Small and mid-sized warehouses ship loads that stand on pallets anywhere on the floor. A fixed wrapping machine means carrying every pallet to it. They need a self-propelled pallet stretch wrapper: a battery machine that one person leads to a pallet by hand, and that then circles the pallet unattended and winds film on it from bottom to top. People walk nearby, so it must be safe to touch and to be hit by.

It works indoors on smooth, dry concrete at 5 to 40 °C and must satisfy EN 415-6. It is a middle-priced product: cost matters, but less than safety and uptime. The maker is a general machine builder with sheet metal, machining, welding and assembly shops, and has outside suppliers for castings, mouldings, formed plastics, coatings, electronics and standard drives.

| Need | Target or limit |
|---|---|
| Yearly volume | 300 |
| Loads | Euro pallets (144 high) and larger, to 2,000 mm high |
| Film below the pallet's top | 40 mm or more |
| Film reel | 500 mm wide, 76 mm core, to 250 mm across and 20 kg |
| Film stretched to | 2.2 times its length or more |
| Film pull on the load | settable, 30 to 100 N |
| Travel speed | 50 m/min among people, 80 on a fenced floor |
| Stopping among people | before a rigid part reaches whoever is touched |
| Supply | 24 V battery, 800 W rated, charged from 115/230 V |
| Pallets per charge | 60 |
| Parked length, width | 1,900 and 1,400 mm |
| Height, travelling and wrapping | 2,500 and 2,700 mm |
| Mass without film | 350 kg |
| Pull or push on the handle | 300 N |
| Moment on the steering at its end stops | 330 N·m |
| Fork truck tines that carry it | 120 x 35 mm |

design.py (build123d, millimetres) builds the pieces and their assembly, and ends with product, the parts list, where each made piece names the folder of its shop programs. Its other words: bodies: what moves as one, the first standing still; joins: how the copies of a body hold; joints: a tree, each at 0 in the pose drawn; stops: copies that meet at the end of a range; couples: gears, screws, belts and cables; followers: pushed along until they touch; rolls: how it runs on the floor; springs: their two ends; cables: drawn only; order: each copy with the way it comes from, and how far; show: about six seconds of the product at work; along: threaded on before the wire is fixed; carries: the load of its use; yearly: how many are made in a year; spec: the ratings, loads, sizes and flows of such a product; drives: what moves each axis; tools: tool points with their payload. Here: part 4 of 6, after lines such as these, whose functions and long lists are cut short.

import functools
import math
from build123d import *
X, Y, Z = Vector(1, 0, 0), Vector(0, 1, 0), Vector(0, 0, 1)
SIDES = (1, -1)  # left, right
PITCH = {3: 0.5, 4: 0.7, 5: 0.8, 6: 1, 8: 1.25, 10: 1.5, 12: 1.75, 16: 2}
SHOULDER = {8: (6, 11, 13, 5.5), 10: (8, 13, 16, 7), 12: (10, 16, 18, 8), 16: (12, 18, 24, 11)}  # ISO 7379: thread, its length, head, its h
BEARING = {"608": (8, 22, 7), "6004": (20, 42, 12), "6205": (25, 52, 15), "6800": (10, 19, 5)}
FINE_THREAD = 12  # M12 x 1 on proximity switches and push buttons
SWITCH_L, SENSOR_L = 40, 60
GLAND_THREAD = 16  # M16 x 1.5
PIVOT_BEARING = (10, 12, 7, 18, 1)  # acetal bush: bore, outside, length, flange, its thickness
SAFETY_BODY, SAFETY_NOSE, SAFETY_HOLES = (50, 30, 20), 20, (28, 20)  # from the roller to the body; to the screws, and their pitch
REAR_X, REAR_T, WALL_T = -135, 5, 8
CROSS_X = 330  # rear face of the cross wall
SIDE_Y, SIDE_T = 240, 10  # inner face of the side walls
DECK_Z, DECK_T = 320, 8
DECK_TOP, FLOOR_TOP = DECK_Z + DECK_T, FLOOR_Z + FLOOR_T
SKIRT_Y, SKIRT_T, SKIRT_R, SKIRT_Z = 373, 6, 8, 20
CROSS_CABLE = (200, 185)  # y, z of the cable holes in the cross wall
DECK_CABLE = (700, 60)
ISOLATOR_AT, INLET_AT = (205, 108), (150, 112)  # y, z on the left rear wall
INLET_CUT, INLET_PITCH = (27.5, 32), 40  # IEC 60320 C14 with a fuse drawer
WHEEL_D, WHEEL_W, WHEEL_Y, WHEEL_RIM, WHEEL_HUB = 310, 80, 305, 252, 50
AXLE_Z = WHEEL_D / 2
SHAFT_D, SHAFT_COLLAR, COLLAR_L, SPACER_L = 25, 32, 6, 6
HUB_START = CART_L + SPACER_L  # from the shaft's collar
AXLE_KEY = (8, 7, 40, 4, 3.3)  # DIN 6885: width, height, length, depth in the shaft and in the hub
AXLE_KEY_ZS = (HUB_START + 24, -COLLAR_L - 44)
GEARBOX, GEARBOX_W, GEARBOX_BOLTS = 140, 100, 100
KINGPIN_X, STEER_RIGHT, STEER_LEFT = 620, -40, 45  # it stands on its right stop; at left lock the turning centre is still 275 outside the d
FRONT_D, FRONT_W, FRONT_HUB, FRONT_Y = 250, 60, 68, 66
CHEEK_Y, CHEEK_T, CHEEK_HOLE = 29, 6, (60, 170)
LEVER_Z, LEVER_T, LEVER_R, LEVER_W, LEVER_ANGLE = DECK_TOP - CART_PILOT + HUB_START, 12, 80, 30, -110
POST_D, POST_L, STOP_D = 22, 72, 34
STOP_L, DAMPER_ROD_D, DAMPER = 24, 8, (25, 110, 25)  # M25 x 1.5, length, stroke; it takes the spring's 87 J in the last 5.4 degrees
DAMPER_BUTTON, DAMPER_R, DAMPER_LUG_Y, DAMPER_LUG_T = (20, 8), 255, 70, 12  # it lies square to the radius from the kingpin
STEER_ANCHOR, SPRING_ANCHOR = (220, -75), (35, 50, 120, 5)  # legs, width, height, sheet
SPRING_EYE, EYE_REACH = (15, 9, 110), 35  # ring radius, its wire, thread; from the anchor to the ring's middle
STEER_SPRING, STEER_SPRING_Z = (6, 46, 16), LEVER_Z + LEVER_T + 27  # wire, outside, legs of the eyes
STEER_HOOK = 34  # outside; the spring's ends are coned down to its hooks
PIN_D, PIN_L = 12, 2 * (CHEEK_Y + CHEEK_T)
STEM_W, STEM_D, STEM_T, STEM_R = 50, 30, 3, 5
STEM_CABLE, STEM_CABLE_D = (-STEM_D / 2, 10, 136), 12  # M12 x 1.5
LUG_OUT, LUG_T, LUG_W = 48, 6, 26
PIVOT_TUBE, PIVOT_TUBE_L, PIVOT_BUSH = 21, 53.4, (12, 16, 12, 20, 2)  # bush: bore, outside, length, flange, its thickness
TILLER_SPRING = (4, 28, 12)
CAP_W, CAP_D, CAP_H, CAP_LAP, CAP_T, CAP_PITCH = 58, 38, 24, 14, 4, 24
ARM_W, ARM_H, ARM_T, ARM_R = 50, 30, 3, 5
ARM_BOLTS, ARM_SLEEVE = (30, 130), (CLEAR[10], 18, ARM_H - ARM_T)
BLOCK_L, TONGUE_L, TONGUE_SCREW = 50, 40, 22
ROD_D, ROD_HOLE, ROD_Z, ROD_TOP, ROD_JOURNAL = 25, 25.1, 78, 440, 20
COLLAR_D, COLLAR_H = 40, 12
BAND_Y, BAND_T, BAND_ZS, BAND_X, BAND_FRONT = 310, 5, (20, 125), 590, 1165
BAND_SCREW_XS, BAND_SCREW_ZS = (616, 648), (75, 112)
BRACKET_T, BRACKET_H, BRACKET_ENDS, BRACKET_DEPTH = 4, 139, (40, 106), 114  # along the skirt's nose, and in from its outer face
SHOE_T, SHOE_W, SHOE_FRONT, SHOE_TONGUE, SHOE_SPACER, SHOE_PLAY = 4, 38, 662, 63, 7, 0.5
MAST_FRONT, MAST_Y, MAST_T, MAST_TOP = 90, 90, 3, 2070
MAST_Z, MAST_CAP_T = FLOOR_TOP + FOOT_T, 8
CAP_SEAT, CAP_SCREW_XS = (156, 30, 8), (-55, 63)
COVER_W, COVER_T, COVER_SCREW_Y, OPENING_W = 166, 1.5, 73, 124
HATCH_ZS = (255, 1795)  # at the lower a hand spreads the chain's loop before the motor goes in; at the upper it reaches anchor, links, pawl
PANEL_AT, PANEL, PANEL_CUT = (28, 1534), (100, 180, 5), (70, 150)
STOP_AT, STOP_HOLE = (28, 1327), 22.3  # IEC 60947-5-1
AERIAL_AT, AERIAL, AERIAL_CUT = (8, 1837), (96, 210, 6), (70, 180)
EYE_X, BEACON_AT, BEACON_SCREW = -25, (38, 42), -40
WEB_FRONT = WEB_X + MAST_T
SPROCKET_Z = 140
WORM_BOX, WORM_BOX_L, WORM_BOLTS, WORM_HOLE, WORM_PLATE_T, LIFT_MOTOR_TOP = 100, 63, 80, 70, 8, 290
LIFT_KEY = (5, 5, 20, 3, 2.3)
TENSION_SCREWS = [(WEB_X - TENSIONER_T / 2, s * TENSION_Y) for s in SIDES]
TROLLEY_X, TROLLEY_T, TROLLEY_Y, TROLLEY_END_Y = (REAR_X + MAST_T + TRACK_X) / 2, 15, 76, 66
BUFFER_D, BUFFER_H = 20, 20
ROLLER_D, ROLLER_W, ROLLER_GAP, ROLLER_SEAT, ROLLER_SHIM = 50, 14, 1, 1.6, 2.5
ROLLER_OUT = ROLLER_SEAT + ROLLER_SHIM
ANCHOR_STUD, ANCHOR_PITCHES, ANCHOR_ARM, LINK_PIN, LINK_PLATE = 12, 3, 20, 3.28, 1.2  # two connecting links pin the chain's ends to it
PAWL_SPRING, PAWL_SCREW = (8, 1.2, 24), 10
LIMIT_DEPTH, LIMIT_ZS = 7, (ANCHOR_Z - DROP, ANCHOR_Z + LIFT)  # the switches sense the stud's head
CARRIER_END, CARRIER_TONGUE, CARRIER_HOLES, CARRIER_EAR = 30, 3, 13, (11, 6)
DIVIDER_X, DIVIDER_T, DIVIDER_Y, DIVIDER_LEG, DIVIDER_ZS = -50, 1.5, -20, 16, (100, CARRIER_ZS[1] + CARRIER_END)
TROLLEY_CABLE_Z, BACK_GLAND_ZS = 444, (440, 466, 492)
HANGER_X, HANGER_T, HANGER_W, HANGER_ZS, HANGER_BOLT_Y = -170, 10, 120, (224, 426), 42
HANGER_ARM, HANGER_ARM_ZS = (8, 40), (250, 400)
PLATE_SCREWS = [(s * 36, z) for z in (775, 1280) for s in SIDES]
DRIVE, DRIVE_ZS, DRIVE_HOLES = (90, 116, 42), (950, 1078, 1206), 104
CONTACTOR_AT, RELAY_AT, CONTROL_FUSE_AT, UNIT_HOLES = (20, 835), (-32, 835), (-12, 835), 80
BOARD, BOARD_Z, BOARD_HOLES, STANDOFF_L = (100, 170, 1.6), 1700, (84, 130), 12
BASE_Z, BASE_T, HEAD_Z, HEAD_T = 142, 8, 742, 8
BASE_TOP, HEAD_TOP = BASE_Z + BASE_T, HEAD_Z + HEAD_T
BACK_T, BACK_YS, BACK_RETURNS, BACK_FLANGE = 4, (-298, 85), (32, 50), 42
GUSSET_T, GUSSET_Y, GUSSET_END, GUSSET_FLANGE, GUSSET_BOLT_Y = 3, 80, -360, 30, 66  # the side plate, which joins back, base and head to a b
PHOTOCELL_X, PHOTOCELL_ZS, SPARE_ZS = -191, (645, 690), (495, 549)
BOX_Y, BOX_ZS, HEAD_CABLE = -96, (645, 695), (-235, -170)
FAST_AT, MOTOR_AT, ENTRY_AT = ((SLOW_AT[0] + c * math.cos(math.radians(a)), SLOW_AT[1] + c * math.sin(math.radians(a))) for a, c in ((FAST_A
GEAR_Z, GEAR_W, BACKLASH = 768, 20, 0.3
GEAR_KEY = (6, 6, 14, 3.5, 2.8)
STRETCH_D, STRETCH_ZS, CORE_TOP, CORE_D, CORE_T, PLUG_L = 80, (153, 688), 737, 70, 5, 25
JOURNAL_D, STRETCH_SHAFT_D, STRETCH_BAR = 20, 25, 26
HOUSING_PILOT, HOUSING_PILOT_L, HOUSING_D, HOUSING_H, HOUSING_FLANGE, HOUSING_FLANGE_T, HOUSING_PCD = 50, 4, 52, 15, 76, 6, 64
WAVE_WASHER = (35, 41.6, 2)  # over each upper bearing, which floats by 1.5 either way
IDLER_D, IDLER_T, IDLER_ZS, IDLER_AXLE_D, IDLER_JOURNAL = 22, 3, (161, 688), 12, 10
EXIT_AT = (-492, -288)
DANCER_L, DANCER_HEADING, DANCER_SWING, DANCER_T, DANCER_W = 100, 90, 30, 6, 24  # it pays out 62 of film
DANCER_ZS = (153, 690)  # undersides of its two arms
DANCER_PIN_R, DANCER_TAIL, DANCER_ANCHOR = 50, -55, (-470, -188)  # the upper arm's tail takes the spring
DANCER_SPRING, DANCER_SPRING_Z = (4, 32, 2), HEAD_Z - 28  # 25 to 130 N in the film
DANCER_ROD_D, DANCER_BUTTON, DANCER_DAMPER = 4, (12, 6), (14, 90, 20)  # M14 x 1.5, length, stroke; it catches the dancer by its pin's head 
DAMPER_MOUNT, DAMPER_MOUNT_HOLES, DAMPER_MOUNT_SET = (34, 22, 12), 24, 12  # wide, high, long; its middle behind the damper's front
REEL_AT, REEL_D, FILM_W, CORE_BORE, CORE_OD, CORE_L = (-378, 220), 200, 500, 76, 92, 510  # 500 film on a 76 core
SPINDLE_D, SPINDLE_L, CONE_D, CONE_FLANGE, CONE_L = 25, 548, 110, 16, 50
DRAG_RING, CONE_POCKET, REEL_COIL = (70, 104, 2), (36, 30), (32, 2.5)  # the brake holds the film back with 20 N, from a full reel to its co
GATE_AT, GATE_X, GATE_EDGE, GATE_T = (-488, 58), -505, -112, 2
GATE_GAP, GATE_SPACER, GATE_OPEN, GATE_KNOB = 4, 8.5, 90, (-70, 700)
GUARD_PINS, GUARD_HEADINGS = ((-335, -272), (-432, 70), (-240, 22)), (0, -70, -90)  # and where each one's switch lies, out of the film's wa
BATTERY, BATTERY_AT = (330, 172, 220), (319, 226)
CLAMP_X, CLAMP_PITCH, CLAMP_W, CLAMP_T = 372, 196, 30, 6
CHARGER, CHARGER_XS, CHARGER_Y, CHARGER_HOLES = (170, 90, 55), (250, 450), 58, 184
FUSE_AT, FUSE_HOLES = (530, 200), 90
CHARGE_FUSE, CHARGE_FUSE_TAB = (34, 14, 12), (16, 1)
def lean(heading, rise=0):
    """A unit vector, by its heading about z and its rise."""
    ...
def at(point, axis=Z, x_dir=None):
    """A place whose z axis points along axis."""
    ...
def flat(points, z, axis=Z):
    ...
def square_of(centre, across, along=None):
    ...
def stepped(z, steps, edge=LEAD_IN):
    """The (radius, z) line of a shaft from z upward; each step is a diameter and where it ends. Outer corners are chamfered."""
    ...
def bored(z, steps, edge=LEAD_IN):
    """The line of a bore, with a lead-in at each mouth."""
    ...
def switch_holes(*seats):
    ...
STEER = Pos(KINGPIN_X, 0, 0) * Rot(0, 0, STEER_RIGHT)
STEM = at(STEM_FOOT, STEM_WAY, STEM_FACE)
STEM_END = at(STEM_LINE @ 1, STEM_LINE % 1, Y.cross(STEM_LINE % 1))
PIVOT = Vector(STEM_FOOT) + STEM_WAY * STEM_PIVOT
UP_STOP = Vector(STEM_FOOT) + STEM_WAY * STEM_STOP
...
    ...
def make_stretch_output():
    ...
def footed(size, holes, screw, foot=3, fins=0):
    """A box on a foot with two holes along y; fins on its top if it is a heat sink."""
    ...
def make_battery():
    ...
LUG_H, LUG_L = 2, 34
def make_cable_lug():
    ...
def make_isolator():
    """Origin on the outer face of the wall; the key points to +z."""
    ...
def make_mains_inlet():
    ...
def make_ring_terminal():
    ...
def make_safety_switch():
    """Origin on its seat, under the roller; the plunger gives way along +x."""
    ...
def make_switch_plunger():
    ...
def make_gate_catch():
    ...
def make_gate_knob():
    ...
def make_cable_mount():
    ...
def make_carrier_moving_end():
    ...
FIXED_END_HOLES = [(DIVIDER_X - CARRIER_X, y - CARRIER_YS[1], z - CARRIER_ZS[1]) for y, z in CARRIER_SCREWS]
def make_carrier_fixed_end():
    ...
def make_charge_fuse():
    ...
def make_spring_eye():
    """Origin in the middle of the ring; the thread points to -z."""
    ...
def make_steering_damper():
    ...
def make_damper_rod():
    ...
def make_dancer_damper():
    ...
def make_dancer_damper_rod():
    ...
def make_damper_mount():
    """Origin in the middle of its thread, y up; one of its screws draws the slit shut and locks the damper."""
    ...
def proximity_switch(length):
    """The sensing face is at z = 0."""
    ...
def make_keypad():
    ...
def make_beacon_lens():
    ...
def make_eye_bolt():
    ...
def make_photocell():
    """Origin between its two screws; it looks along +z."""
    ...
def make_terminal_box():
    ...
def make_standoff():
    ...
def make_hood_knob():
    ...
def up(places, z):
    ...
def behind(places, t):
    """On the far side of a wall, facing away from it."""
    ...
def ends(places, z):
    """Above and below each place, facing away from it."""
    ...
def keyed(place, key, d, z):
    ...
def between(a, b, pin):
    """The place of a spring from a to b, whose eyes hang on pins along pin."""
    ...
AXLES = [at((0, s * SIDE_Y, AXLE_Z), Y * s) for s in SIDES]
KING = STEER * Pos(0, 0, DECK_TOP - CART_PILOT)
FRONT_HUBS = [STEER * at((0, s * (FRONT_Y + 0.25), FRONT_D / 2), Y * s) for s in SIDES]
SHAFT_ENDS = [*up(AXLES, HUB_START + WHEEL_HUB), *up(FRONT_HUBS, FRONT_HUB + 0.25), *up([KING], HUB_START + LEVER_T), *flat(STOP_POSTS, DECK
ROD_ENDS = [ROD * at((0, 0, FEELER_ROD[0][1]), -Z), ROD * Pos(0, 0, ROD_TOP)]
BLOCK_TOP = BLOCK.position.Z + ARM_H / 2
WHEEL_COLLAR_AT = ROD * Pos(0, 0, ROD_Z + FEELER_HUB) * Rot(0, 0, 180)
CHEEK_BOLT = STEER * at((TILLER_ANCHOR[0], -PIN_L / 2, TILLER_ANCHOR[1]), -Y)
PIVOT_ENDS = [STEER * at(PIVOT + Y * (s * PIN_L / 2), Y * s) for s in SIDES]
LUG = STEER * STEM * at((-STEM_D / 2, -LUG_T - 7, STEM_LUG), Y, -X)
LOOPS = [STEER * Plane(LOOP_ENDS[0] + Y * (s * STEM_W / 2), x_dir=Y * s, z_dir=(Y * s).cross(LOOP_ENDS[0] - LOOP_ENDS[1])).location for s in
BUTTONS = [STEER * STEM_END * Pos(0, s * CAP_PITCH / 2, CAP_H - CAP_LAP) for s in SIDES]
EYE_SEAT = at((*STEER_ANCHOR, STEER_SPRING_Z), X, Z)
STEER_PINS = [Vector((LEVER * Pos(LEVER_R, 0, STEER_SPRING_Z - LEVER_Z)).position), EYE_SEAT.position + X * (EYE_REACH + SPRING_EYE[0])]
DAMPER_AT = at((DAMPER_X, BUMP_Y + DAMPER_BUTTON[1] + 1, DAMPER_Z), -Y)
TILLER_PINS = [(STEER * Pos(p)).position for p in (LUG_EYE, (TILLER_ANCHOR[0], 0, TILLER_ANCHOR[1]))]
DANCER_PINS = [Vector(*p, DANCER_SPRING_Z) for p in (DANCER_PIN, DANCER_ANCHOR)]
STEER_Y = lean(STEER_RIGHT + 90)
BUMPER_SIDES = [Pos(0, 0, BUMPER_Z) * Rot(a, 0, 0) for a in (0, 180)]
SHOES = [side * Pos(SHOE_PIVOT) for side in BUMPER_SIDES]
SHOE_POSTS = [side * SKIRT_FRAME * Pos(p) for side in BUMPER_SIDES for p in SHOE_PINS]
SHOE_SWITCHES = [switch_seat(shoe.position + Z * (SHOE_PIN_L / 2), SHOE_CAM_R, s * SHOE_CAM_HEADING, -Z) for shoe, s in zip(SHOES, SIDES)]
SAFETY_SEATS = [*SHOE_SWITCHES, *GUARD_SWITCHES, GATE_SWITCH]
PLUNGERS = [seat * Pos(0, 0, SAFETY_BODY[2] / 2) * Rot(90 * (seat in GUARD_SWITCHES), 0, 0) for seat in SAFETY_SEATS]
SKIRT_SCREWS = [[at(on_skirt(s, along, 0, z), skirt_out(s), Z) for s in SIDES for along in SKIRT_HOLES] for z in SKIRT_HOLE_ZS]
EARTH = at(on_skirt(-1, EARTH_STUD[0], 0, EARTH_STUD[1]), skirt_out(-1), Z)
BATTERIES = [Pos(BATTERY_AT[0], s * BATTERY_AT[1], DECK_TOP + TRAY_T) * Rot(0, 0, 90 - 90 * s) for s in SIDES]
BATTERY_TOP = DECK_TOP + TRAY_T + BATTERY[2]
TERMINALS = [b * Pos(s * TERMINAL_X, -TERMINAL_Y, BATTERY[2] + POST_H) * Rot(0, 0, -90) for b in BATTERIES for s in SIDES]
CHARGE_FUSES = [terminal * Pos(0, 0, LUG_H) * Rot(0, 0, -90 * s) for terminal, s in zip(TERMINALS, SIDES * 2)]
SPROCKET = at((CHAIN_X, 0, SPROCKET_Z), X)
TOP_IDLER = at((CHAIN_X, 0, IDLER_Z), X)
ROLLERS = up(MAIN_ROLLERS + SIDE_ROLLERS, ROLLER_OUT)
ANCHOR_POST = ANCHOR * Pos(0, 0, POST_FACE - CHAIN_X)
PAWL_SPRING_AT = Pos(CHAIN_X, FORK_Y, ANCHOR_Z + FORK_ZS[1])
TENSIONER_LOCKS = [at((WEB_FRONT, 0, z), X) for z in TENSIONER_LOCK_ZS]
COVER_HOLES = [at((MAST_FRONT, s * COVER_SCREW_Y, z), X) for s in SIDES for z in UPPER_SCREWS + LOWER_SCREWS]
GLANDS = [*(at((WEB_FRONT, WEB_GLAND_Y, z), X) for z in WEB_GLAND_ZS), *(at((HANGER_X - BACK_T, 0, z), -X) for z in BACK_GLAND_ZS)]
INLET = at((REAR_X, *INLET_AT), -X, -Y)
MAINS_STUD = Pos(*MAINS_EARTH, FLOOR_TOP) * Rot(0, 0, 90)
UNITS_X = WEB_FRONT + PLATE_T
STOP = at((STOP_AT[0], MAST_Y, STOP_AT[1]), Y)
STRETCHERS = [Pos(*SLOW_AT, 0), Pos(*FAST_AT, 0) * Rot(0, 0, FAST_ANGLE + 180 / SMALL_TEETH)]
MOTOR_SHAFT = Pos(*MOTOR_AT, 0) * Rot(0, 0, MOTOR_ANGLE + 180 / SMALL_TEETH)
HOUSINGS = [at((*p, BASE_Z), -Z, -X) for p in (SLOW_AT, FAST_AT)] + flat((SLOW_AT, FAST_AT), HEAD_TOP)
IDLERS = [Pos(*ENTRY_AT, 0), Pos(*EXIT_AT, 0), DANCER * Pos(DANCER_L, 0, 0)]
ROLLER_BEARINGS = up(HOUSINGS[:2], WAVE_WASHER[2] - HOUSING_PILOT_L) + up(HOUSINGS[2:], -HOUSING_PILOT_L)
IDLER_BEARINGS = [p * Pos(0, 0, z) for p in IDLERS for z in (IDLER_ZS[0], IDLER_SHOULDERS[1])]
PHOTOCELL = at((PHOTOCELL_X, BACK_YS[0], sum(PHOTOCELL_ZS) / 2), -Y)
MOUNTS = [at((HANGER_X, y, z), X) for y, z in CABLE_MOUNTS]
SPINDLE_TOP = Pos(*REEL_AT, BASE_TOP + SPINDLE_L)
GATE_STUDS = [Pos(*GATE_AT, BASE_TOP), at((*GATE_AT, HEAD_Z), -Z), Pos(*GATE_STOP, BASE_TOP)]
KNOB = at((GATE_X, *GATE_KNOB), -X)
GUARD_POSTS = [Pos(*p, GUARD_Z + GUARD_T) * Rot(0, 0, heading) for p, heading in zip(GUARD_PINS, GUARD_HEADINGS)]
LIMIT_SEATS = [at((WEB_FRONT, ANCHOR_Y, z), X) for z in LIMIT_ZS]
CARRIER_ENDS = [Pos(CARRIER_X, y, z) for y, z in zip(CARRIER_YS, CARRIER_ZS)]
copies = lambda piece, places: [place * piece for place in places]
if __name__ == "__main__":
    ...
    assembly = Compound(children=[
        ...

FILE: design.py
        *copies(parallel_key(AXLE_KEY), [keyed(a, AXLE_KEY, SHAFT_D, z) for z in AXLE_KEY_ZS for a in AXLES]),  # Axle key
        *copies(wheel_centre(WHEEL_RIM, WHEEL_W, WHEEL_HUB, WHEEL_Y - SIDE_Y - HUB_START, True), up(AXLES, HUB_START)),  # Rear wheel centre
        *copies(wheel_tread(WHEEL_D, WHEEL_RIM, WHEEL_W, WHEEL_Y - SIDE_Y - HUB_START), up(AXLES, HUB_START)),  # Rear wheel tread
        *copies(washer(10.5, 30, 2.5), SHAFT_ENDS),  # End washer
        *copies(hex_bolt(10, 25), up(SHAFT_ENDS, 2.5)),  # End screw
        Pos(0, SIDE_Y, AXLE_Z) * make_traction_gearmotor(),  # Traction gearmotor-1
        AXLES[0] * make_traction_output(),  # Traction output-1
        Pos(0, -SIDE_Y, AXLE_Z) * make_wheel_brake(),  # Wheel brake-1
        AXLES[1] * make_brake_hub(),  # Brake hub-1
        *copies(cap_screw(8, 25), [a * Pos(*p, SIDE_T) for a in AXLES for p in square_of((0, 0), GEARBOX_BOLTS)]),  # Gearbox screw
        STEER * make_fork_crown(),  # Fork crown-1
        *copies(make_fork_cheek(), [STEER * Pos(0, s * (CHEEK_Y + CHEEK_T / 2), 0) for s in SIDES]),  # Fork cheek
        STEER * at((0, 0, FRONT_D / 2), Y) * make_front_axle(),  # Front axle-1
        *copies(make_cross_pin(), [STEER * at(p, Y) for p in (DOWN_STOP, UP_STOP)]),  # Cross pin
        KING * Rot(0, 0, LEVER_ANGLE - STEER_RIGHT) * make_kingpin(),  # Kingpin-1
        *copies(wheel_centre(FRONT_D - 52, FRONT_W, FRONT_HUB, (FRONT_HUB - FRONT_W) / 2, False), FRONT_HUBS),  # Front wheel centre
        *copies(wheel_tread(FRONT_D, FRONT_D - 52, FRONT_W, (FRONT_HUB - FRONT_W) / 2), FRONT_HUBS),  # Front wheel tread
        LEVER * make_steering_lever(),  # Steering lever-1
        *copies(washer(POST_D - 1, STOP_D, STOP_L), flat(STOP_POSTS, DECK_Z - POST_L)),  # Stop sleeve
        DAMPER_AT * make_steering_damper(),  # Steering damper-1
        DAMPER_AT * make_damper_rod(),  # Damper rod-1
        at((DAMPER_X, DAMPER_LUG_Y + DAMPER_LUG_T, DAMPER_Z), Y) * nut(DAMPER[0], 32, 8),  # Damper nut-1
        LEVER * Pos(LEVER_R, 0, LEVER_T) * shoulder_screw(16, 30),  # Spring stud-1
        between(*STEER_PINS, Z) * extension_spring(STEER_SPRING, (STEER_PINS[1] - STEER_PINS[0]).length, (16, SPRING_EYE[1]), hooks=STEER_HOOK),  # Steering spring-1
        EYE_SEAT * Pos(0, 0, EYE_REACH) * make_spring_eye(),  # Spring eye-1
        EYE_SEAT * at((0, 0, 0), -Z) * washer(10.5, 20, 2),  # Spring washer-1
        EYE_SEAT * at((0, 0, -2), -Z) * nut(10, insert=3),  # Spring nut-1
        EYE_SEAT * Pos(0, 0, SPRING_ANCHOR[3]) * nut(10, high=5),  # Spring lock nut-1
        STEER * make_tiller_stem(),  # Tiller stem-1
        STEER * STEM * at((STEM_D / 2, 0, 0), X, Z) * make_stem_doubler(),  # Stem doubler-1
        *copies(make_tiller_loop(), LOOPS),  # Tiller loop
        STEER * at(PIVOT - Y * (PIVOT_TUBE_L / 2), Y) * make_pivot_tube(),  # Pivot tube-1
        LUG * make_spring_lug(),  # Spring lug-1
        *copies(flanged_bush(*PIVOT_BUSH), [STEER * at(PIVOT + Y * (s * PIVOT_TUBE_L / 2), -Y * s) for s in SIDES]),  # Tiller bush
        LUG * Pos(LUG_OUT - STEM_D / 2, 0, LUG_T) * shoulder_screw(8, 12),  # Lug stud-1
        between(*TILLER_PINS, STEER_Y) * extension_spring(TILLER_SPRING, (TILLER_PINS[1] - TILLER_PINS[0]).length, (8, 12)),  # Tiller spring-1
        STEER * at(PIVOT, Y) * make_pivot_pin(),  # Pivot pin-1
        *copies(washer(10.5, 20, 2), PIVOT_ENDS),  # Pivot washer
        *copies(dome_nut(10), up(PIVOT_ENDS, 2)),  # Pivot nut
        CHEEK_BOLT * Pos(0, 0, -PIN_L) * shoulder_screw(12, PIN_L),  # Cheek bolt-1
        CHEEK_BOLT * at((0, 0, -PIN_L), -Z) * nut(10, insert=3),  # Cheek nut-1
        STEER * STEM_END * make_switch_cap(),  # Switch cap-1
        *copies(turned([(5, -22), (5, -12), (6, -12), (6, 0), (7.5, 0), (7.5, 3), (5, 3), (5, 6)]), BUTTONS),  # Travel button
        *copies(button_screw(3, 8), [STEER * p * Pos(0, 0, (CAP_D - STEM_D) / 2) for p in CAP_SCREWS]),  # Cap screw
        STEER * STEM * at(STEM_CABLE, -X) * cable_gland(STEM_CABLE_D, 15, 20, 7),  # Stem gland-1
        STEER * ARM * make_feeler_arm(),  # Feeler arm-1
        *copies(make_arm_sleeve(), [STEER * ARM * Pos(u, 0, -ARM_H / 2) for u in ARM_BOLTS]),  # Arm sleeve
        *copies(hex_bolt(10, 40), [STEER * ARM * at((u, 0, -ARM_H / 2), -Z) for u in ARM_BOLTS]),  # Arm bolt
        STEER * BLOCK * make_clamp_block(),  # Clamp block-1
        STEER * BLOCK * at((-TONGUE_SCREW, 0, -ARM_H / 2), -Z) * button_screw(8, 20),  # Tongue screw-1
        STEER * BLOCK * at((BLOCK_L / 2 + ROD_D / 2 + 16, 0, 0), X) * hex_bolt(8, 16),  # Clamp screw-1
        ROD * make_feeler_rod(),  # Feeler rod-1
        ROD * Pos(0, 0, BLOCK_TOP) * make_height_collar(),  # Height collar-1
        ROD * at((-ROD_D / 2 - 8, 0, BLOCK_TOP + COLLAR_H / 2), -X) * grub_screw(4, 8),  # Collar screw-1
        WHEEL_COLLAR_AT * make_wheel_collar(),  # Wheel collar-1
        WHEEL_COLLAR_AT * at((-(ROD_JOURNAL - 0.1) / 2 - 8, 0, COLLAR_H / 2), -X) * grub_screw(4, 8),  # Collar screw-2
        ROD * Pos(0, 0, ROD_Z - 0.2) * make_feeler_rim(),  # Feeler rim-1
        ROD * Pos(0, 0, ROD_Z - 0.2) * make_feeler_tyre(),  # Feeler tyre-1
        *copies(washer(8.4, 30, 1.5), ROD_ENDS),  # Rod washer
        *copies(button_screw(8, 16), up(ROD_ENDS, 1.5)),  # Rod screw
        make_bumper_band(),  # Bumper band-1
        *copies(make_bumper_shoe(), SHOES),  # Bumper shoe
        *copies(make_bumper_bracket(), [side * SKIRT_FRAME for side in BUMPER_SIDES]),  # Bumper bracket
        *copies(button_screw(5, 10), [at((x, s * BAND_Y, z), Y * s) for s in SIDES for x in BAND_SCREW_XS for z in BAND_SCREW_ZS]),  # Band screw
        *copies(make_shoe_pin(), up(SHOE_POSTS, -SHOE_PIN_L / 2)),  # Shoe pin
        *copies(flanged_bush(*PIVOT_BEARING), behind(ends(SHOES, SHOE_H / 2), 0)),  # Shoe bush
        *copies(washer(10.2, 14, SHOE_SPACER), behind(ends(SHOES, SHOE_PIN_L / 2), 0)),  # Shoe spacer
        *copies(button_screw(6, 12), ends(SHOE_POSTS, BRACKET_H / 2) + flat(GUARD_PINS, GUARD_Z, -Z)),  # Pin screw
        *copies(make_safety_switch(), SAFETY_SEATS),  # Safety switch
        *copies(make_switch_plunger(), PLUNGERS),  # Switch plunger
        *copies(cap_screw(4, 30), behind(switch_holes(*SHOE_SWITCHES), BRACKET_T) + up(switch_holes(*SAFETY_SEATS[2:]), SAFETY_BODY[2])),  # Switch screw
        *copies(nut(4, insert=1.8), up(switch_holes(*SHOE_SWITCHES), SAFETY_BODY[2])),  # Switch nut
        *copies(washer(5.3, 15, 1.2), SKIRT_SCREWS[1]),  # Skirt washer

        *copies(button_screw(5, 12), [*SKIRT_SCREWS[0], *up(SKIRT_SCREWS[1], 1.2), EARTH]),  # Skirt screw
        EARTH * at((0, 0, -SKIRT_T), -Z) * nut(5),  # Earth nut-1
        make_mast_foot(),  # Mast foot-1
        make_left_mast_half(),  # Left mast half-1
        make_right_mast_half(),  # Right mast half-1
        make_mast_partition(),  # Mast partition-1
        make_cable_divider(),  # Cable divider-1
        *copies(make_hatch_cover(), [at((WEB_FRONT, 0, z), X) for z in HATCH_ZS]),  # Hatch cover
        *copies(button_screw(4, 6), [at((WEB_FRONT + COVER_T, y, z), X) for y, z in HATCH_SCREWS]),  # Hatch screw
        at((WEB_FRONT, 0, SPROCKET_Z), X) * make_lift_motor_plate(),  # Lift motor plate-1
        *copies(make_cap_seat(), [Pos(sum(CAP_SCREW_XS) / 2, s * SEAT_Y, MAST_TOP - MAST_CAP_T - CAP_SEAT[2] / 2) for s in SIDES]),  # Cap seat
        make_mast_cap(),  # Mast cap-1
        *copies(sunk_screw(8, 20), flat(CAP_BOLTS, MAST_TOP)),  # Mast cap screw
        *copies(clinch_nut(5), behind([*COVER_HOLES, *(at((WEB_FRONT, y, z), X) for y, z in PLATE_SCREWS)], MAST_T)),  # Mast nut
        *copies(slot_strip(), [at((REAR_X + MAST_T / 2, 0, z), Z * s) for z, s in zip((MAST_Z + 1, MAST_TOP - MAST_CAP_T - 1), SIDES)]),  # Slot strip
        *copies(washer(10.5, 20, 2), flat(MAST_BOLTS, MAST_Z)),  # Mast washer
        *copies(hex_bolt(10, 25), flat(MAST_BOLTS, MAST_Z + 2)),  # Mast bolt
        Pos(MAST_FRONT, 0, 0) * make_upper_mast_cover(),  # Upper mast cover-1
        Pos(MAST_FRONT, 0, 0) * make_lower_mast_cover(),  # Lower mast cover-1
        *copies(button_screw(5, 8), up(COVER_HOLES, COVER_T)),  # Cover screw
        at((AERIAL_AT[0], -MAST_Y, AERIAL_AT[1]), -Y) * make_aerial_window(),  # Aerial window-1
        at((PANEL_AT[0], MAST_Y, PANEL_AT[1]), Y, -X) * make_keypad(),  # Keypad-1
        STOP * washer(STOP_HOLE, 60, 1),  # Stop legend-1
        STOP * turned([(10, -45), (10, -14), (11, -14), (11, 1), (14.75, 1), (14.75, 12), (10, 12), (10, 20)]),  # Stop button body-1
        STOP * turned([(17, 20), (20, 24), (20, 33, 4), (12, 39)]),  # Stop button head-1
        Pos(EYE_X, 0, MAST_TOP) * make_eye_bolt(),  # Lifting eye-1
        at((EYE_X, 0, MAST_TOP - MAST_CAP_T), -Z) * nut(16),  # Eye nut-1
        Pos(*BEACON_AT, MAST_TOP) * turned([(10, -14), (10, 0), (17, 0), (17, 8), (12.5, 12), (12.5, 88), (32, 93), (33, 143)], [(6, -14), (6, 100), (0, 100), (0, 143)]),  # Beacon stalk-1
        Pos(*BEACON_AT, MAST_TOP) * make_beacon_lens(),  # Beacon lens-1
        *copies(turned([(3.5, 0), (3.5, 3, 2.4)]), [Pos(*BEACON_AT, MAST_TOP + 197), at(Vector(*BEACON_AT, MAST_TOP + 16) + lean(BEACON_SCREW) * 12.5, lean(BEACON_SCREW), Z)]),  # Beacon stud
        make_chain_tensioner(),  # Chain tensioner-1
        *copies(cap_screw(6, 55), flat(TENSION_SCREWS, MAST_TOP)),  # Tension screw
        *copies(washer(8.4, 16, 1.6), TENSIONER_LOCKS),  # Tensioner washer
        *copies(cap_screw(8, 16), up(TENSIONER_LOCKS, 1.6)),  # Tensioner screw
        TOP_IDLER * make_idler_sprocket(),  # Idler sprocket-1
        TOP_IDLER * Pos(0, 0, IDLER_RACE[0]) * washer(10.1, 18, IDLER_RACE[1] - IDLER_RACE[0]),  # Idler race-1
        TOP_IDLER * at((0, 0, IDLER_RACE[0]), -Z) * washer(10.5, 20, 2),  # Idler washer-1
        TOP_IDLER * at((0, 0, IDLER_RACE[0] - 2), -Z) * hex_bolt(10, 30),  # Idler bolt-1
        Pos(WORM_FACE, 0, SPROCKET_Z) * make_lift_gearmotor(),  # Lift gearmotor-1
        SPROCKET * make_lift_output(),  # Lift output-1
        keyed(SPROCKET, LIFT_KEY, LIFT_SHAFT_D, LIFT_KEY_Z) * parallel_key(LIFT_KEY),  # Lift key-1
        SPROCKET * make_lift_sprocket(),  # Lift sprocket-1
        SPROCKET * at((SPROCKET_HUB / 2, 0, LIFT_KEY_Z + 3), X) * grub_screw(6, 10),  # Sprocket screw-1
        *copies(cap_screw(6, 70), [at((WORM_FACE + WORM_BOX_L, y, z), X) for y, z in square_of((0, SPROCKET_Z), WORM_BOLTS)]),  # Lift motor screw
        SPROCKET * make_lift_chain(),  # Lift chain-1
        make_trolley_plate(),  # Trolley plate-1
        *copies(make_hanger_arm(), [Pos(HANGER_X + HANGER_T, 0, z) for z in HANGER_ARM_ZS]),  # Hanger arm
        make_hanger_plate(),  # Hanger plate-1
        *copies(make_guide_roller(), up(ROLLERS, ROLLER_GAP - ROLLER_OUT)),  # Guide roller
        *copies(outer_ring("608"), ROLLERS),  # Guide bearing outer
        *copies(inner_ring("608"), ROLLERS),  # Guide bearing inner
        *copies(washer(8.2, 12, ROLLER_SHIM), up(ROLLERS, -ROLLER_SHIM)),  # Guide shim
        *copies(washer(8.4, 16, ROLLER_SEAT), up(ROLLERS, -ROLLER_OUT) + behind(SIDE_ROLLERS, TROLLEY_T)),  # Guide seat
        *copies(washer(8.2, 12, 1), up(ROLLERS, BEARING["608"][2])),  # Guide washer
        *copies(button_screw(8, 25), up(ROLLERS[:4], BEARING["608"][2] + 1)),  # Guide screw
        *copies(button_screw(8, 40), up(ROLLERS[4:], BEARING["608"][2] + 1)),  # Side roller screw
        *copies(nut(8, insert=2.4), behind(SIDE_ROLLERS, TROLLEY_T + ROLLER_SEAT)),  # Side roller nut
        *copies(turned([(2.5, -10), (3, -9.5), (3, 0), (BUFFER_D / 2, 0), (BUFFER_D / 2, BUFFER_H)]), BUFFERS),  # Lift buffer
        ANCHOR_POST * make_anchor_post(),  # Anchor post-1
        make_catch_fork(),  # Catch fork-1
        ANCHOR * make_chain_anchor(),  # Chain anchor-1
        *copies(washer(*ANCHOR_WASHER), up([ANCHOR_POST], 0) + up([ANCHOR_POST], ANCHOR_STUD_L - ANCHOR_WASHER[2])),  # Anchor washer
        ANCHOR_POST * shoulder_screw(ANCHOR_STUD, ANCHOR_STUD_L),  # Anchor stud-1
        PAWL_SPRING_AT * make_pawl_spring(),  # Pawl spring-1
        PAWL_SPRING_AT * Pos(0, 0, PAWL_SPRING[2] + PAWL_SCREW) * grub_screw(PAWL_SCREW, 10),  # Pawl screw-1
        CARRIER_ENDS[0] * make_carrier_moving_end(),  # Carrier moving end-1
        CARRIER_ENDS[1] * make_carrier_fixed_end(),  # Carrier fixed end-1
        *copies(button_screw(4, 12), up([ANCHOR_POST * hole for hole in POST_HOLES], CARRIER_TONGUE)),  # Moving end screw
        *copies(cap_screw(4, 8), [at((DIVIDER_X + DIVIDER_T, y, z), X) for y, z in CARRIER_SCREWS]),  # Fixed end screw
        *copies(proximity_switch(SWITCH_L), up(LIMIT_SEATS, -LIMIT_DEPTH)),  # Proximity switch
        Pos(*DANCER_SENSOR, DANCER_ZS[1] + DANCER_T + 3) * proximity_switch(SENSOR_L),  # Dancer sensor-1
        *copies(nut(FINE_THREAD, 15, 2.5), [*LIMIT_SEATS, Pos(*DANCER_SENSOR, HEAD_TOP), *(b * at((0, 0, -CAP_T), -Z) for b in BUTTONS)]),  # Lock nut
        *copies(nut(22, 26, 5), [STOP * at((0, 0, -MAST_T), -Z), at((REAR_X, *ISOLATOR_AT), -X)]),  # Panel nut
        Pos(WEB_FRONT, 0, 0) * make_electrical_plate(),  # Electrical plate-1
        *copies(button_screw(5, 12), [at((UNITS_X, y, z), X) for y, z in PLATE_SCREWS]),  # Plate screw
        *copies(footed(DRIVE, DRIVE_HOLES, 4, fins=8), [at((UNITS_X, 0, z), X) for z in DRIVE_ZS]),  # Motor drive
        at((UNITS_X, *CONTACTOR_AT), X) * footed((46, 66, 58), UNIT_HOLES, 4),  # Contactor-1
        at((UNITS_X, *RELAY_AT), X) * footed((22.5, 66, 80), UNIT_HOLES, 4),  # Safety relay-1
        at((UNITS_X, *CONTROL_FUSE_AT), X) * footed((12, 66, 25), UNIT_HOLES, 4),  # Control fuse-1
        *copies(button_screw(4, 8), [at((UNITS_X + 3, y, z), X) for y, z in UNIT_SCREWS]),  # Unit screw
        *copies(make_standoff(), [at((WEB_FRONT, y, z), X) for y, z in square_of((0, BOARD_Z), *BOARD_HOLES)]),  # Standoff
        at((WEB_FRONT + STANDOFF_L, 0, BOARD_Z), X) * make_control_board(),  # Control board-1
        *copies(cap_screw(3, 6), [at((WEB_FRONT + STANDOFF_L + BOARD[2], y, z), X) for y, z in square_of((0, BOARD_Z), *BOARD_HOLES)]),  # Board screw
        *copies(make_battery(), BATTERIES),  # Battery
        *copies(make_cable_lug(), TERMINALS),  # Cable lug
        *copies(make_charge_fuse(), CHARGE_FUSES),  # Charge fuse
        *copies(washer(8.4, 14.8, 2), up(TERMINALS, LUG_H + CHARGE_FUSE_TAB[1])),  # Terminal washer
        *copies(hex_bolt(8, 16), up(TERMINALS, LUG_H + CHARGE_FUSE_TAB[1] + 2)),  # Terminal bolt
        *copies(turned([(4, -260), (4, 0)]), flat(CLAMP_RODS, DECK_Z + 248.5)),  # Clamp rod
        *copies(make_battery_clamp(), [Pos(CLAMP_X, s * BATTERY_AT[1], BATTERY_TOP) for s in SIDES]),  # Battery clamp
        *copies(nut(8, insert=2.4), flat(CLAMP_RODS, BATTERY_TOP + CLAMP_T) + flat(CLAMP_RODS, DECK_Z, -Z)),  # Clamp nut
        *copies(footed((CHARGER[1], CHARGER[0], CHARGER[2]), CHARGER_HOLES, 5, fins=8), [Pos(x, CHARGER_Y, DECK_TOP) * Rot(0, 0, 90) for x in CHARGER_XS]),  # Charger
        Pos(*FUSE_AT, DECK_TOP) * footed((34, 76, 36), FUSE_HOLES, 5),  # Main fuse-1
        *copies(button_screw(5, 10), flat(CHARGER_SCREWS + FUSE_SCREWS, DECK_TOP + 3)),  # Deck screw
        at((REAR_X, *ISOLATOR_AT), -X) * make_isolator(),  # Isolator-1
        INLET * make_mains_inlet(),  # Mains inlet-1
        *copies(sunk_screw(3, 10), [INLET * Pos(s * INLET_PITCH / 2, 0, 3) for s in SIDES]),  # Inlet screw
        MAINS_STUD * washer(6.4, 11, 0.7),  # Earth washer-1
        MAINS_STUD * Pos(0, 0, 0.7) * make_ring_terminal(),  # Earth terminal-1
        MAINS_STUD * Pos(0, 0, 1.5) * cap_screw(6, 10),  # Earth screw-1
        *copies(grommet(WALL_T), [*(at((CROSS_X, s * CROSS_CABLE[0], CROSS_CABLE[1]), X) for s in SIDES), Pos(*DECK_CABLE, DECK_Z), Pos(*HEAD_CABLE, HEAD_Z)]),  # Plate grommet
        at((TROLLEY_X - TROLLEY_T / 2, 0, TROLLEY_CABLE_Z), X) * grommet(TROLLEY_T),  # Trolley grommet-1
        *copies(cable_gland(GLAND_THREAD, 19, 25, 10), GLANDS),  # Cable gland
        make_back_plate(),  # Back plate-1
        make_side_plate(),  # Side plate-1
        *copies(clinch_nut(6), behind(GUSSET_HOLES, GUSSET_T)),  # Side plate nut
        *copies(button_screw(6, 12), up(GUSSET_HOLES[:5], BACK_T)),  # Side plate screw
        *copies(cap_screw(6, 16), up(GUSSET_HOLES[5:8], BASE_T) + up(GUSSET_HOLES[8:], HEAD_T)),  # Flange screw
        make_base_plate(),  # Base plate-1
        make_head_plate(),  # Head plate-1
        *copies(cap_screw(8, 16), [at((HANGER_X - BACK_T, y, z), -X) for y, z in HANGER_BOLTS]),  # Hanger screw
        *copies(hex_bolt(6, 12), [*flat(BACK_BOLTS, BASE_TOP + BACK_T), *flat(BACK_BOLTS, HEAD_Z - BACK_T, -Z)]),  # Frame screw
        *copies(make_roller_housing(), HOUSINGS),  # Roller housing
        *copies(outer_ring("6004"), ROLLER_BEARINGS),  # Roller bearing outer
        *copies(inner_ring("6004"), ROLLER_BEARINGS),  # Roller bearing inner
        *copies(washer(*WAVE_WASHER), up(ROLLER_BEARINGS[2:], BEARING["6004"][2])),  # Wave washer
        *copies(cap_screw(5, 12), [*flat(HOUSING_SCREWS, BASE_Z - HOUSING_FLANGE_T, -Z), *flat(HOUSING_SCREWS, HEAD_TOP + HOUSING_FLANGE_T)]),  # Housing screw
        *copies(make_stretch_shaft(), STRETCHERS),  # Stretch shaft
        *copies(make_roller_plug(), [p * Pos(0, 0, z) for p in STRETCHERS for z in (STRETCH_ZS[0], CORE_TOP - PLUG_L)]),  # Roller plug
        *copies(make_stretch_core(), up(STRETCHERS, STRETCH_ZS[0])),  # Stretch core
        *copies(make_stretch_sleeve(), up(STRETCHERS, STRETCH_ZS[0])),  # Stretch sleeve
        *copies(washer(JOURNAL_D + 0.2, 26, 10), up(STRETCHERS, GEAR_Z - 10)),  # Gear spacer
        *copies(parallel_key(GEAR_KEY), [keyed(p, GEAR_KEY, JOURNAL_D, GEAR_KEY_Z) for p in (*STRETCHERS, MOTOR_SHAFT)]),  # Gear key
        STRETCHERS[0] * Pos(0, 0, GEAR_Z) * make_stretch_gear(),  # Stretch gear-1
        *copies(make_stretch_pinion(), up([STRETCHERS[1], MOTOR_SHAFT], GEAR_Z)),  # Stretch pinion
        *copies(washer(6.4, 30, 1.5), up([*STRETCHERS, MOTOR_SHAFT], GEAR_Z + GEAR_W)),  # Gear washer
        *copies(cap_screw(6, 12), up([*STRETCHERS, MOTOR_SHAFT], GEAR_Z + GEAR_W + 1.5)),  # Gear screw
        Pos(*MOTOR_AT, HEAD_Z) * make_stretch_gearmotor(),  # Stretch gearmotor-1
        MOTOR_SHAFT * make_stretch_output(),  # Stretch output-1
        *copies(cap_screw(6, 20), flat(MOTOR_SCREWS, HEAD_TOP)),  # Stretch motor screw
        *copies(make_idler_axle(), IDLERS[:2]),  # Idler axle
        IDLERS[2] * make_dancer_axle(),  # Dancer axle-1
        *copies(make_idler_tube(), up(IDLERS, IDLER_ZS[0])),  # Idler tube
        *copies(outer_ring("6800"), IDLER_BEARINGS),  # Idler bearing outer
        *copies(inner_ring("6800"), IDLER_BEARINGS),  # Idler bearing inner
        *copies(cap_screw(6, 16), [*flat((ENTRY_AT, EXIT_AT), BASE_Z, -Z), *flat((ENTRY_AT, EXIT_AT), HEAD_TOP)]),  # Axle screw
        DANCER * Pos(0, 0, DANCER_ZS[0]) * make_lower_dancer_arm(),  # Lower dancer arm-1
        DANCER * Pos(0, 0, DANCER_ZS[1]) * make_upper_dancer_arm(),  # Upper dancer arm-1
        *copies(spring_pin(), [*(IDLERS[2] * at((0, 0, z), Y) for z in DANCER_PIN_ZS), *(p * at((0, 0, GUARD_HANG), Y) for p in GUARD_POSTS)]),  # Spring pin
        *copies(flanged_bush(*PIVOT_BEARING), [Pos(*EXIT_AT, DANCER_ZS[0]), at((*EXIT_AT, DANCER_ZS[1] + DANCER_T), -Z)]),  # Dancer bush
        Pos(*EXIT_AT, BASE_TOP) * washer(10.5, 20, 2),  # Dancer washer-1
        Pos(*EXIT_AT, DANCER_ZS[1] + DANCER_T + 1.2) * washer(10.2, 14, 44.5),  # Dancer spacer-1
        Pos(*DANCER_PIN, DANCER_ZS[1] + DANCER_T) * shoulder_screw(10, 60),  # Dancer pin-1
        at((*DANCER_ANCHOR, HEAD_Z), -Z) * shoulder_screw(10, 30),  # Dancer anchor-1
        between(*DANCER_PINS, Z) * extension_spring(DANCER_SPRING, (DANCER_PINS[1] - DANCER_PINS[0]).length, (10, 10)),  # Dancer spring-1
        DANCER_DAMPER_AT * make_dancer_damper(),  # Dancer damper-1
        DANCER_DAMPER_AT * make_dancer_damper_rod(),  # Dancer damper rod-1
        DAMPER_MOUNT_AT * make_damper_mount(),  # Damper mount-1
        *copies(cap_screw(5, 30), flat(DAMPER_SCREWS, HEAD_TOP + DAMPER_MOUNT[1])),  # Damper screw
        Pos(*REEL_AT, BASE_TOP) * make_reel_spindle(),  # Reel spindle-1
        at((*REEL_AT, BASE_Z), -Z) * hex_bolt(10, 30),  # Spindle bolt-1
        Pos(*REEL_AT, BASE_TOP) * washer(*DRAG_RING),  # Drag washer-1
        *copies(make_reel_cone(), [Pos(*REEL_AT, REEL_Z - CONE_FLANGE), at((*REEL_AT, REEL_Z + CORE_L + CONE_FLANGE), -Z)]),  # Reel cone
        Pos(*REEL_AT, REEL_Z) * turned(stepped(0, [(CORE_OD, (CORE_L - FILM_W) / 2), (REEL_D, (CORE_L + FILM_W) / 2), (CORE_OD, CORE_L)], 1), bored(0, [(CORE_BORE, CORE_L)])),  # Film reel-1
        Pos(*REEL_AT, REEL_SPRING_Z) * make_reel_spring(),  # Reel spring-1
        SPINDLE_TOP * washer(8.4, 40, 2),  # Reel washer-1
        SPINDLE_TOP * Pos(0, 0, 2) * turned(stepped(-30, [(8, 0), (16, 12), (30, 18)])),  # Reel screw-1
        Pos(*GATE_AT, 0) * make_roller_gate(),  # Roller gate-1
        Pos(*GATE_AT, 0) * make_gate_return(),  # Gate return-1
        *copies(shoulder_screw(8, 12), GATE_STUDS),  # Gate stud
        *copies(washer(8.2, 12, GATE_SPACER), GATE_STUDS[:2]),  # Gate spacer
        KNOB * make_gate_knob(),  # Gate knob-1
        KNOB * at((0, 0, -GATE_T), -Z) * button_screw(6, 12),  # Knob screw-1
        CATCH_AT * make_gate_catch(),  # Gate catch-1
        *copies(cap_screw(3, 10), up(CATCH_SCREWS, 3)),  # Catch screw
        Pos(0, 0, GUARD_Z) * make_foot_guard(),  # Foot guard-1
        *copies(make_guard_pin(), GUARD_POSTS),  # Guard pin
        *copies(nut(8, high=4), [Pos(*DANCER_ANCHOR, HEAD_TOP), at((*DANCER_PIN, DANCER_ZS[1]), -Z)]),  # Pin nut
        PHOTOCELL * make_photocell(),  # Photocell-1
        *copies(cap_screw(4, 25), [at((PHOTOCELL_X, BACK_YS[0] - 21, z), -Y) for z in PHOTOCELL_ZS]),  # Photocell screw
        at((HANGER_X - BACK_T, BOX_Y, sum(BOX_ZS) / 2), -X) * make_terminal_box(),  # Terminal box-1
        *copies(button_screw(5, 12), [at((HANGER_X, BOX_Y, z), X) for z in BOX_ZS]),  # Box screw

        *copies(make_cable_mount(), behind(MOUNTS, BACK_T)),  # Cable mount
        *copies(washer(6.4, 12, 1.6), MOUNTS[:3]),  # Mount washer
        *copies(hex_bolt(6, 12), up(MOUNTS[:3], 1.6)),  # Mount bolt
        MOUNTS[3] * button_screw(6, 12),  # Mount screw-1
        make_carriage_cover(),  # Carriage cover-1
        *copies(button_screw(4, 12), up(LID_HOLES, 0.2)),  # Lid screw
        make_hood(),  # Hood-1
        *copies(washer(6.4, 18, 1.6), HOOD_HOLES[:2]),  # Nose washer
        *copies(button_screw(6, 16), up(HOOD_HOLES[:2], 1.6)),  # Nose screw
        *copies(make_hood_knob(), HOOD_HOLES[2:]),  # Hood knob
    ])


def of(piece, *numbers):
    return [f"{piece}-{n}" for n in numbers]


def each(piece, last, first=1):
    return of(piece, *range(first, last + 1))


def one(*pieces):
    return [f"{piece}-1" for piece in pieces]


def made(material, finish, *names):
    return {name: {"folder": name.lower().replace(" ", "_"), "material": material, "finish": finish} for name in names}


def standard(size, *names):
    return {name: {"bought": size, "finish": "steel" if "BEARING" in size else ZINC} for name in names}


def unit(what, material, finish, grams, *threads):
    return {"bought": what, "material": material, "finish": finish, "grams": grams, **({"threads": list(threads)} if threads else {})}


def thread(male, d, start, end, pitch=None):
    start, end = ((0, 0, p) if isinstance(p, (int, float)) else p for p in (start, end))
    return {"male": male, "d": d, "pitch": pitch or PITCH[d], "from": list(start), "to": list(end)}


def stud(d, length, grams):
    return unit(f"shoulder screw {d} x {length}, M{SHOULDER[d][0]}, ISO 7379, 12.9", "steel", "blackened steel", grams, thread(True, SHOULDER[d][0], -SHOULDER[d][1], 0))


def put(names, way, travel=40, **more):
    return {"put": [names] if isinstance(names, str) else names, "from": list(Vector(way)), "travel": travel, **more}


def way_in(names, *moves):
    return {"put": [names] if isinstance(names, str) else names, "path": [list(move) for move in moves]}


def first(*names):
    return {"put": list(names)}


def group(name, *steps):
    return {"group": name, "steps": list(steps)}


def both_sides(piece, count, travel=40, start=1, way=Y):
    """The first count copies come from the left, the next from the right."""
    return [put(each(piece, start + count * (k + 1) - 1, start + count * k), way * s, travel) for k, s in enumerate(SIDES)]


def joint(name, kind, on, point, axis, **more):
    return {"name": name, "type": kind, "on": on, "moves": name, "at": list(Vector(point)), "axis": list(Vector(axis)), **more}


def way_of(place):
    return Plane(place).z_dir


def bearing(name, n):
    return [f"{name} bearing outer-{n}", f"{name} bearing inner-{n}"]


GREY, BLUE, ZINC, BLACK = "#d7d9d8 paint", "#143a8c plastic", "zinc steel", "black plastic"  # RAL 7035 and RAL 5003
TRACTION = "bevel gear motor 24 V 450 W 2900 rpm, 35:1, hollow shaft 25, spring brake 4 N m with a hand release, pulse sensor"
WHEEL_BRAKE = "spring-applied multiple-disc brake 24 V 40 W, 140 N m, bore 25, keyway 8, with a hand release"
LIFT_MOTOR = "worm gear motor 24 V 170 W 2800 rpm, 100:1, self-locking, spring brake 1 N m, pulse sensor"
STRETCH_MOTOR = "planetary gear motor 24 V 180 W 2800 rpm, 8:1"
REAR_WHEEL, FRONT_WHEEL = "drive wheel 310 x 80, non-marking rubber on aluminium, bore 25, keyway 8", "solid wheel 250 x 60, bore 25, roller bearing, polyurethane on cast iron"
FEELER_WHEEL, IDLER_WHEEL = "pneumatic wheel 3.00-4, 260 x 85, plastic rim, roller bearing, bore 20", "idler sprocket 06B-1, 20 teeth, with ball bearing, bore 10"
BEACON, STOP_BUTTON = "flashing LED beacon 24 V 3 W, yellow, 70 mm, on a stalk", "latching emergency stop switch 24 V, red mushroom, two NC contacts"
SAFETY_SWITCH = "safety limit switch 24 V with a roller plunger and a moulded-in lead, two NC contacts, positive opening, IEC 60947-5-1"
SHOCK_ABSORBER, ENERGY_CHAIN = "self-compensating hydraulic shock absorber M25 x 1.5, stroke 25, 136 J", "energy chain 25 x 15, bend radius 48, 1830 long"
SMALL_ABSORBER = "self-compensating hydraulic shock absorber M14 x 1.5, stroke 20, 20 J, for 5 to 25 kg"

pieces = {
    **made("mild steel S235", GREY, "Floor plate", "Side wall", "Left rear wall", "Right rear wall", "Cross wall", "Damper lug", "Rear fork pocket", "Front fork pocket", "Left skirt", "Right skirt", "Deck", "Stop post", "Spring anchor", "Hood ear", "Nose bracket",
           "Battery tray", "Tiller stem", "Stem doubler", "Tiller loop", "Pivot tube", "Spring lug", "Feeler arm", "Arm sleeve", "Mast foot", "Left mast half", "Right mast half", "Mast partition", "Cable divider", "Lift motor plate", "Cap seat",
           "Mast cap", "Upper mast cover", "Lower mast cover"),
    **made("mild steel S235", ZINC, "Battery clamp", "Bearing spacer", "Hub spacer", "Fork crown", "Fork cheek", "Cross pin", "Steering lever", "Clamp block", "Chain tensioner", "Trolley plate",
           "Hanger plate", "Hatch cover", "Anchor post", "Catch fork", "Back plate", "Side plate", "Gate return", "Lower dancer arm", "Roller gate", "Foot guard"),
    **made("mild steel S235", "blackened steel", "Upper dancer arm", "Wheel collar", "Bumper shoe", "Bumper bracket"),
    **made("steel C45", "blackened steel", "Stretch gear", "Stretch pinion"),  # greased, under the cover
    **made("structural steel S355", ZINC, "Bearing cartridge", "Kingpin", "Front axle", "Chain anchor", "Hanger arm"),
    **made("steel C45", ZINC, "Drive shaft", "Idle shaft", "Feeler rod", "Stretch shaft", "Idler axle", "Dancer axle", "Reel spindle", "Pivot pin", "Shoe pin", "Guard pin"),
    **made("aluminium 6061-T6", "aluminium", "Electrical plate", "Base plate", "Head plate", "Roller housing", "Roller plug", "Idler tube"),
    **made("aluminium 6061-T6", "black anodised aluminium", "Stretch core"),
    **made("PA6", "white nylon", "Guide roller", "Reel cone"),
    **made("spring steel", "steel", "Reel spring", "Pawl spring"),
    **made("TPU", "#6f9fe0 plastic", "Stretch sleeve"),
    **made("acetal (POM)", "#2060c0 plastic", "Height collar"),
    **made("ABS", BLUE, "Hood"),
    **made("ABS", BLACK, "Carriage cover", "Aerial window"),
    **made("PP", BLACK, "Bumper band"),
    **made("PA12", BLACK, "Switch cap"),
    **made("FR4", "green", "Control board"),
    **standard("BEARING 6205", "Cartridge bearing outer", "Cartridge bearing inner"),
    **standard("BEARING 608", "Guide bearing outer", "Guide bearing inner"),
    **standard("BEARING 6004", "Roller bearing outer", "Roller bearing inner"),
    **standard("BEARING 6800", "Idler bearing outer", "Idler bearing inner"),
    **standard("ISO4762 M8x20", "Cartridge screw"), **standard("ISO4762 M8x25", "Gearbox screw"), **standard("ISO4762 M6x55", "Tension screw"), **standard("ISO4762 M8x16", "Hanger screw", "Tensioner screw"),
    **standard("ISO4762 M6x70", "Lift motor screw"), **standard("ISO4762 M6x20", "Stretch motor screw"), **standard("ISO4762 M6x16", "Axle screw", "Flange screw"), **standard("ISO4762 M6x12", "Gear screw"),
    **standard("ISO4762 M5x12", "Housing screw"), **standard("ISO4762 M5x30", "Damper screw"), **standard("ISO4762 M4x25", "Photocell screw"), **standard("ISO4762 M3x6", "Board screw"), **standard("ISO10642 M3x10", "Inlet screw"),
    **standard("ISO4762 M6x10", "Earth screw"), **standard("ISO4762 M4x30", "Switch screw"), **standard("ISO7380 M8x25", "Guide screw"), **standard("ISO7380 M3x8", "Cap screw"),
    **standard("ISO4017 M10x40", "Arm bolt"), **standard("ISO4017 M10x30", "Idler bolt", "Spindle bolt"), **standard("ISO4017 M10x25", "End screw", "Mast bolt"),
    **standard("ISO4017 M8x16", "Clamp screw", "Terminal bolt"), **standard("ISO4017 M6x12", "Frame screw", "Mount bolt"), **standard("ISO7380 M6x16", "Nose screw"),
    **standard("ISO7380 M8x20", "Tongue screw"), **standard("ISO7380 M8x16", "Rod screw"), **standard("ISO7380 M5x12", "Skirt screw", "Box screw", "Plate screw"),
    **standard("ISO7380 M5x10", "Band screw", "Deck screw"), **standard("ISO7380 M5x8", "Cover screw"), **standard("ISO7380 M4x12", "Lid screw", "Moving end screw"), **standard("ISO7380 M4x8", "Unit screw"), **standard("ISO7380 M4x6", "Hatch screw"),
    **standard("ISO10642 M8x20", "Mast cap screw"), **standard("ISO4026 M4x8", "Collar screw"), **standard("ISO4026 M6x10", "Sprocket screw"), **standard("ROD M8x260", "Clamp rod"),
    **standard("CLINCH M5", "Mast nut"), **standard("CLINCH M6", "Hood nut", "Side plate nut"), **standard("ISO4035 M8", "Pin nut"), **standard("ISO4035 M10", "Spring lock nut"), **standard("ISO4032 M16", "Eye nut"), **standard("ISO7089 M8", "Tensioner washer", "Guide seat"),
    **standard("ISO7380 M6x12", "Pin screw", "Knob screw", "Mount screw", "Side plate screw"), **standard("ISO7380 M8x40", "Side roller screw"), **standard("ISO4762 M4x8", "Fixed end screw"),
    **standard("ISO4762 M3x10", "Catch screw"), **standard("ISO10511 M4", "Switch nut"), **standard("ISO7089 M6", "Mount washer"), **standard("ISO4026 M10x10", "Pawl screw"),
    **standard("ISO7040 M10", "Cheek nut", "Spring nut"), **standard("ISO7040 M8", "Clamp nut", "Side roller nut"), **standard("ISO4032 M5", "Earth nut"), **standard("ISO7089 M10", "Mast washer", "Idler washer", "Dancer washer", "Pivot washer", "Spring washer"),
    "Cheek bolt": stud(12, PIN_L, 84), "Spring stud": stud(16, 30, 95), "Anchor stud": stud(ANCHOR_STUD, ANCHOR_STUD_L, 33), "Lug stud": stud(8, 12, 12), "Gate stud": stud(8, 12, 12), "Dancer pin": stud(10, 60, 51), "Dancer anchor": stud(10, 30, 33),
    "Pivot nut": unit("domed cap nut DIN1587 M10", "steel", ZINC, 19, thread(False, 10, 0, 12)),
    "Spring pin": unit("slotted spring pin ISO8752 3 x 24", "spring steel", "steel", 0.9),
    "Spring eye": unit("long-shank eye bolt M10 x 110, forged", "forged steel C15E", ZINC, 115, thread(True, 10, -SPRING_EYE[0] - SPRING_EYE[1] / 2 - SPRING_EYE[2], -SPRING_EYE[0] - SPRING_EYE[1])),
    "Reel screw": unit("knurled thumb screw DIN464 M8 x 30", "steel", ZINC, 62, thread(True, 8, -30, 0)),
    "Reel washer": unit("penny washer M8, 40 x 2", "steel", ZINC, 19),
    "Wave washer": unit("wave spring washer for a 42 bearing bore, 35 x 41.6, free height 4, 90 N at 2", "spring steel", "steel", 1.5),
    "Shoe spacer": unit("spacer sleeve 10.2 x 14 x 7", "steel", ZINC, 4),
    "Gate spacer": unit("nylon spacer 8.2 x 12 x 8.5", "PA6", "white nylon", 0.6),
    "Gate knob": unit("ball knob DIN319 C 25, M6", "bakelite", BLACK, 10, thread(False, 6, 0, 11)),
    "Gate catch": unit("magnetic door catch 46 x 14, 40 N", "PA6", BLACK, 18),
    "Cable mount": unit("cable tie mount 14 x 14 with an M6 insert", "PA6", BLACK, 3, thread(False, 6, 0, 9)),
    "Ear pad": unit("self-adhesive rubber washer 8 x 36 x 3", "rubber", "black rubber", 3),
    "Steering damper": unit(SHOCK_ABSORBER, "steel", "blackened steel", 300, thread(True, DAMPER[0], -DAMPER[1], 0, 1.5)), "Damper rod": unit(SHOCK_ABSORBER, "steel", "chrome", 38),
    "Damper nut": unit("hex lock nut M25x1.5, 32 across flats, 8 high", "steel", "blackened steel", 25, thread(False, DAMPER[0], 0, 8, 1.5)),
    "Dancer damper": unit(SMALL_ABSORBER, "steel", "blackened steel", 80, thread(True, DANCER_DAMPER[0], -DANCER_DAMPER[1], 0, 1.5)), "Dancer damper rod": unit(SMALL_ABSORBER, "steel", "chrome", 8),
    "Damper mount": unit("slit clamp mount for a shock absorber M14 x 1.5, 34 x 22 x 12", "steel", "blackened steel", 46, thread(False, DANCER_DAMPER[0], -DAMPER_MOUNT[2] / 2, DAMPER_MOUNT[2] / 2, 1.5)),
    "Carrier moving end": unit(f"moving end bracket of an {ENERGY_CHAIN}", "PA6-GF30", BLACK, 16),
    "Carrier fixed end": unit(f"fixed end bracket of an {ENERGY_CHAIN}", "PA6-GF30", BLACK, 11, *(thread(False, 4, (x, y, z), (x - CARRIER_EAR[1], y, z)) for x, y, z in FIXED_END_HOLES)),
    "End washer": unit("large washer ISO7093 M10, 30 x 2.5", "steel", ZINC, 12),
    "Rod washer": unit("penny washer M8, 30 x 1.5", "steel", ZINC, 8),
    "Gear washer": unit("penny washer M6, 30 x 1.5", "steel", ZINC, 8),
    "Skirt washer": unit("large washer ISO7093 M5, 15 x 1.2", "steel", ZINC, 1.5),
    "Nose washer": unit("large washer ISO7093 M6, 18 x 1.6", "steel", ZINC, 3),
    "Guide shim": unit("spacer sleeve 8.2 x 12 x 2.5", "steel", ZINC, 1.2),
    "Anchor washer": unit("shim ring 12.2 x 16 x 1.5", "steel", ZINC, 1),
    "Guide washer": unit("shim ring 8.2 x 12 x 1", "steel", ZINC, 0.5),
    "Terminal washer": unit("spring washer DIN127 M8, 14.8 x 2", "spring steel", ZINC, 2),
    "Earth washer": unit("toothed lock washer DIN6797 M6, 11 x 0.7", "spring steel", ZINC, 0.3),
    "Earth terminal": unit("insulated ring lug M6 for 1.5 mm2", "copper", "tin", 1.2),
    "Drag washer": unit("moulded friction lining, ring 70 x 104 x 2", "bakelite", "#4a3c30 plastic", 17),
    "Gear spacer": unit("spacer sleeve 20.2 x 26 x 10", "steel", ZINC, 17),
    "Dancer spacer": unit("spacer sleeve 10.2 x 14 x 44.5", "steel", "grey steel", 25),
    "Lock nut": unit("hex lock nut M12x1, 15 across flats, 2.5 high", "brass", "nickel", 2, thread(False, 12, 0, 2.5, 1)),
    "Panel nut": unit("hex lock nut M22x1.5, 26 across flats, 5 high", "PA6", BLACK, 2, thread(False, 22, 0, 5, 1.5)),
    "Standoff": unit("hexagon standoff M3 x 12, male and female", "brass", "nickel", 3, thread(True, 3, -6, 0), thread(False, 3, STANDOFF_L, STANDOFF_L - 6)),
    "Hood knob": unit("star knob 32, M6x12 stud", "PA6", BLACK, 12, thread(True, 6, -12, 0)),
    "Lifting eye": unit("eye bolt DIN580 M16, steel C15E, 700 kg", "forged steel C15E", ZINC, 273, thread(True, 16, -27, 0)),
    "Axle key": unit("parallel key DIN6885 A 8 x 7 x 40", "steel C45", "steel", 17),
    "Lift key": unit("parallel key DIN6885 A 5 x 5 x 20", "steel C45", "steel", 4),
    "Gear key": unit("parallel key DIN6885 A 6 x 6 x 14", "steel C45", "steel", 4),
    "Tiller bush": unit("flanged sintered bush 12 x 16 x 12, flange 20 x 2", "sintered bronze", "bronze", 8),
    **dict.fromkeys(("Dancer bush", "Shoe bush"), unit("dry-running acetal collar bearing, bore 10, outside 12, 7 long", "acetal (POM)", "grey plastic", 1)),
    "Stop sleeve": unit("rubber buffer sleeve 21 x 34 x 24", "rubber", "black rubber", 15),
    "Lift buffer": unit("rubber buffer 20 x 20, one stud M6 x 10", "rubber", "black rubber", 14, thread(True, 6, -10, 0)),
    "Plate grommet": unit("rubber grommet for a 20 mm hole, 20 x 16, 8 mm panel", "rubber", "black rubber", 2),
    "Trolley grommet": unit("long-neck cable grommet for a 20 mm hole, bore 16, 15 mm panel", "rubber", "black rubber", 3),
    "Stem gland": unit("cable gland M12 x 1.5, cable 3.5 to 7 mm, nylon", "PA6", BLACK, 4, thread(True, 12, -8, 0, 1.5)),
    "Cable gland": unit("cable gland M16 x 1.5, cable 4.5 to 10 mm, nylon", "PA6", BLACK, 7, thread(True, 16, -8, 0, 1.5)),
    "Slot strip": unit("clip-on edge profile for 3 mm sheet, hard PVC on a steel spring core, 10 mm lip", "PVC", BLACK, 230),
    "Steering spring": unit("extension spring 6 x 46 with coned ends and hooks of 34, free length 250, 6.9 N/mm", "spring steel", ZINC, 900),
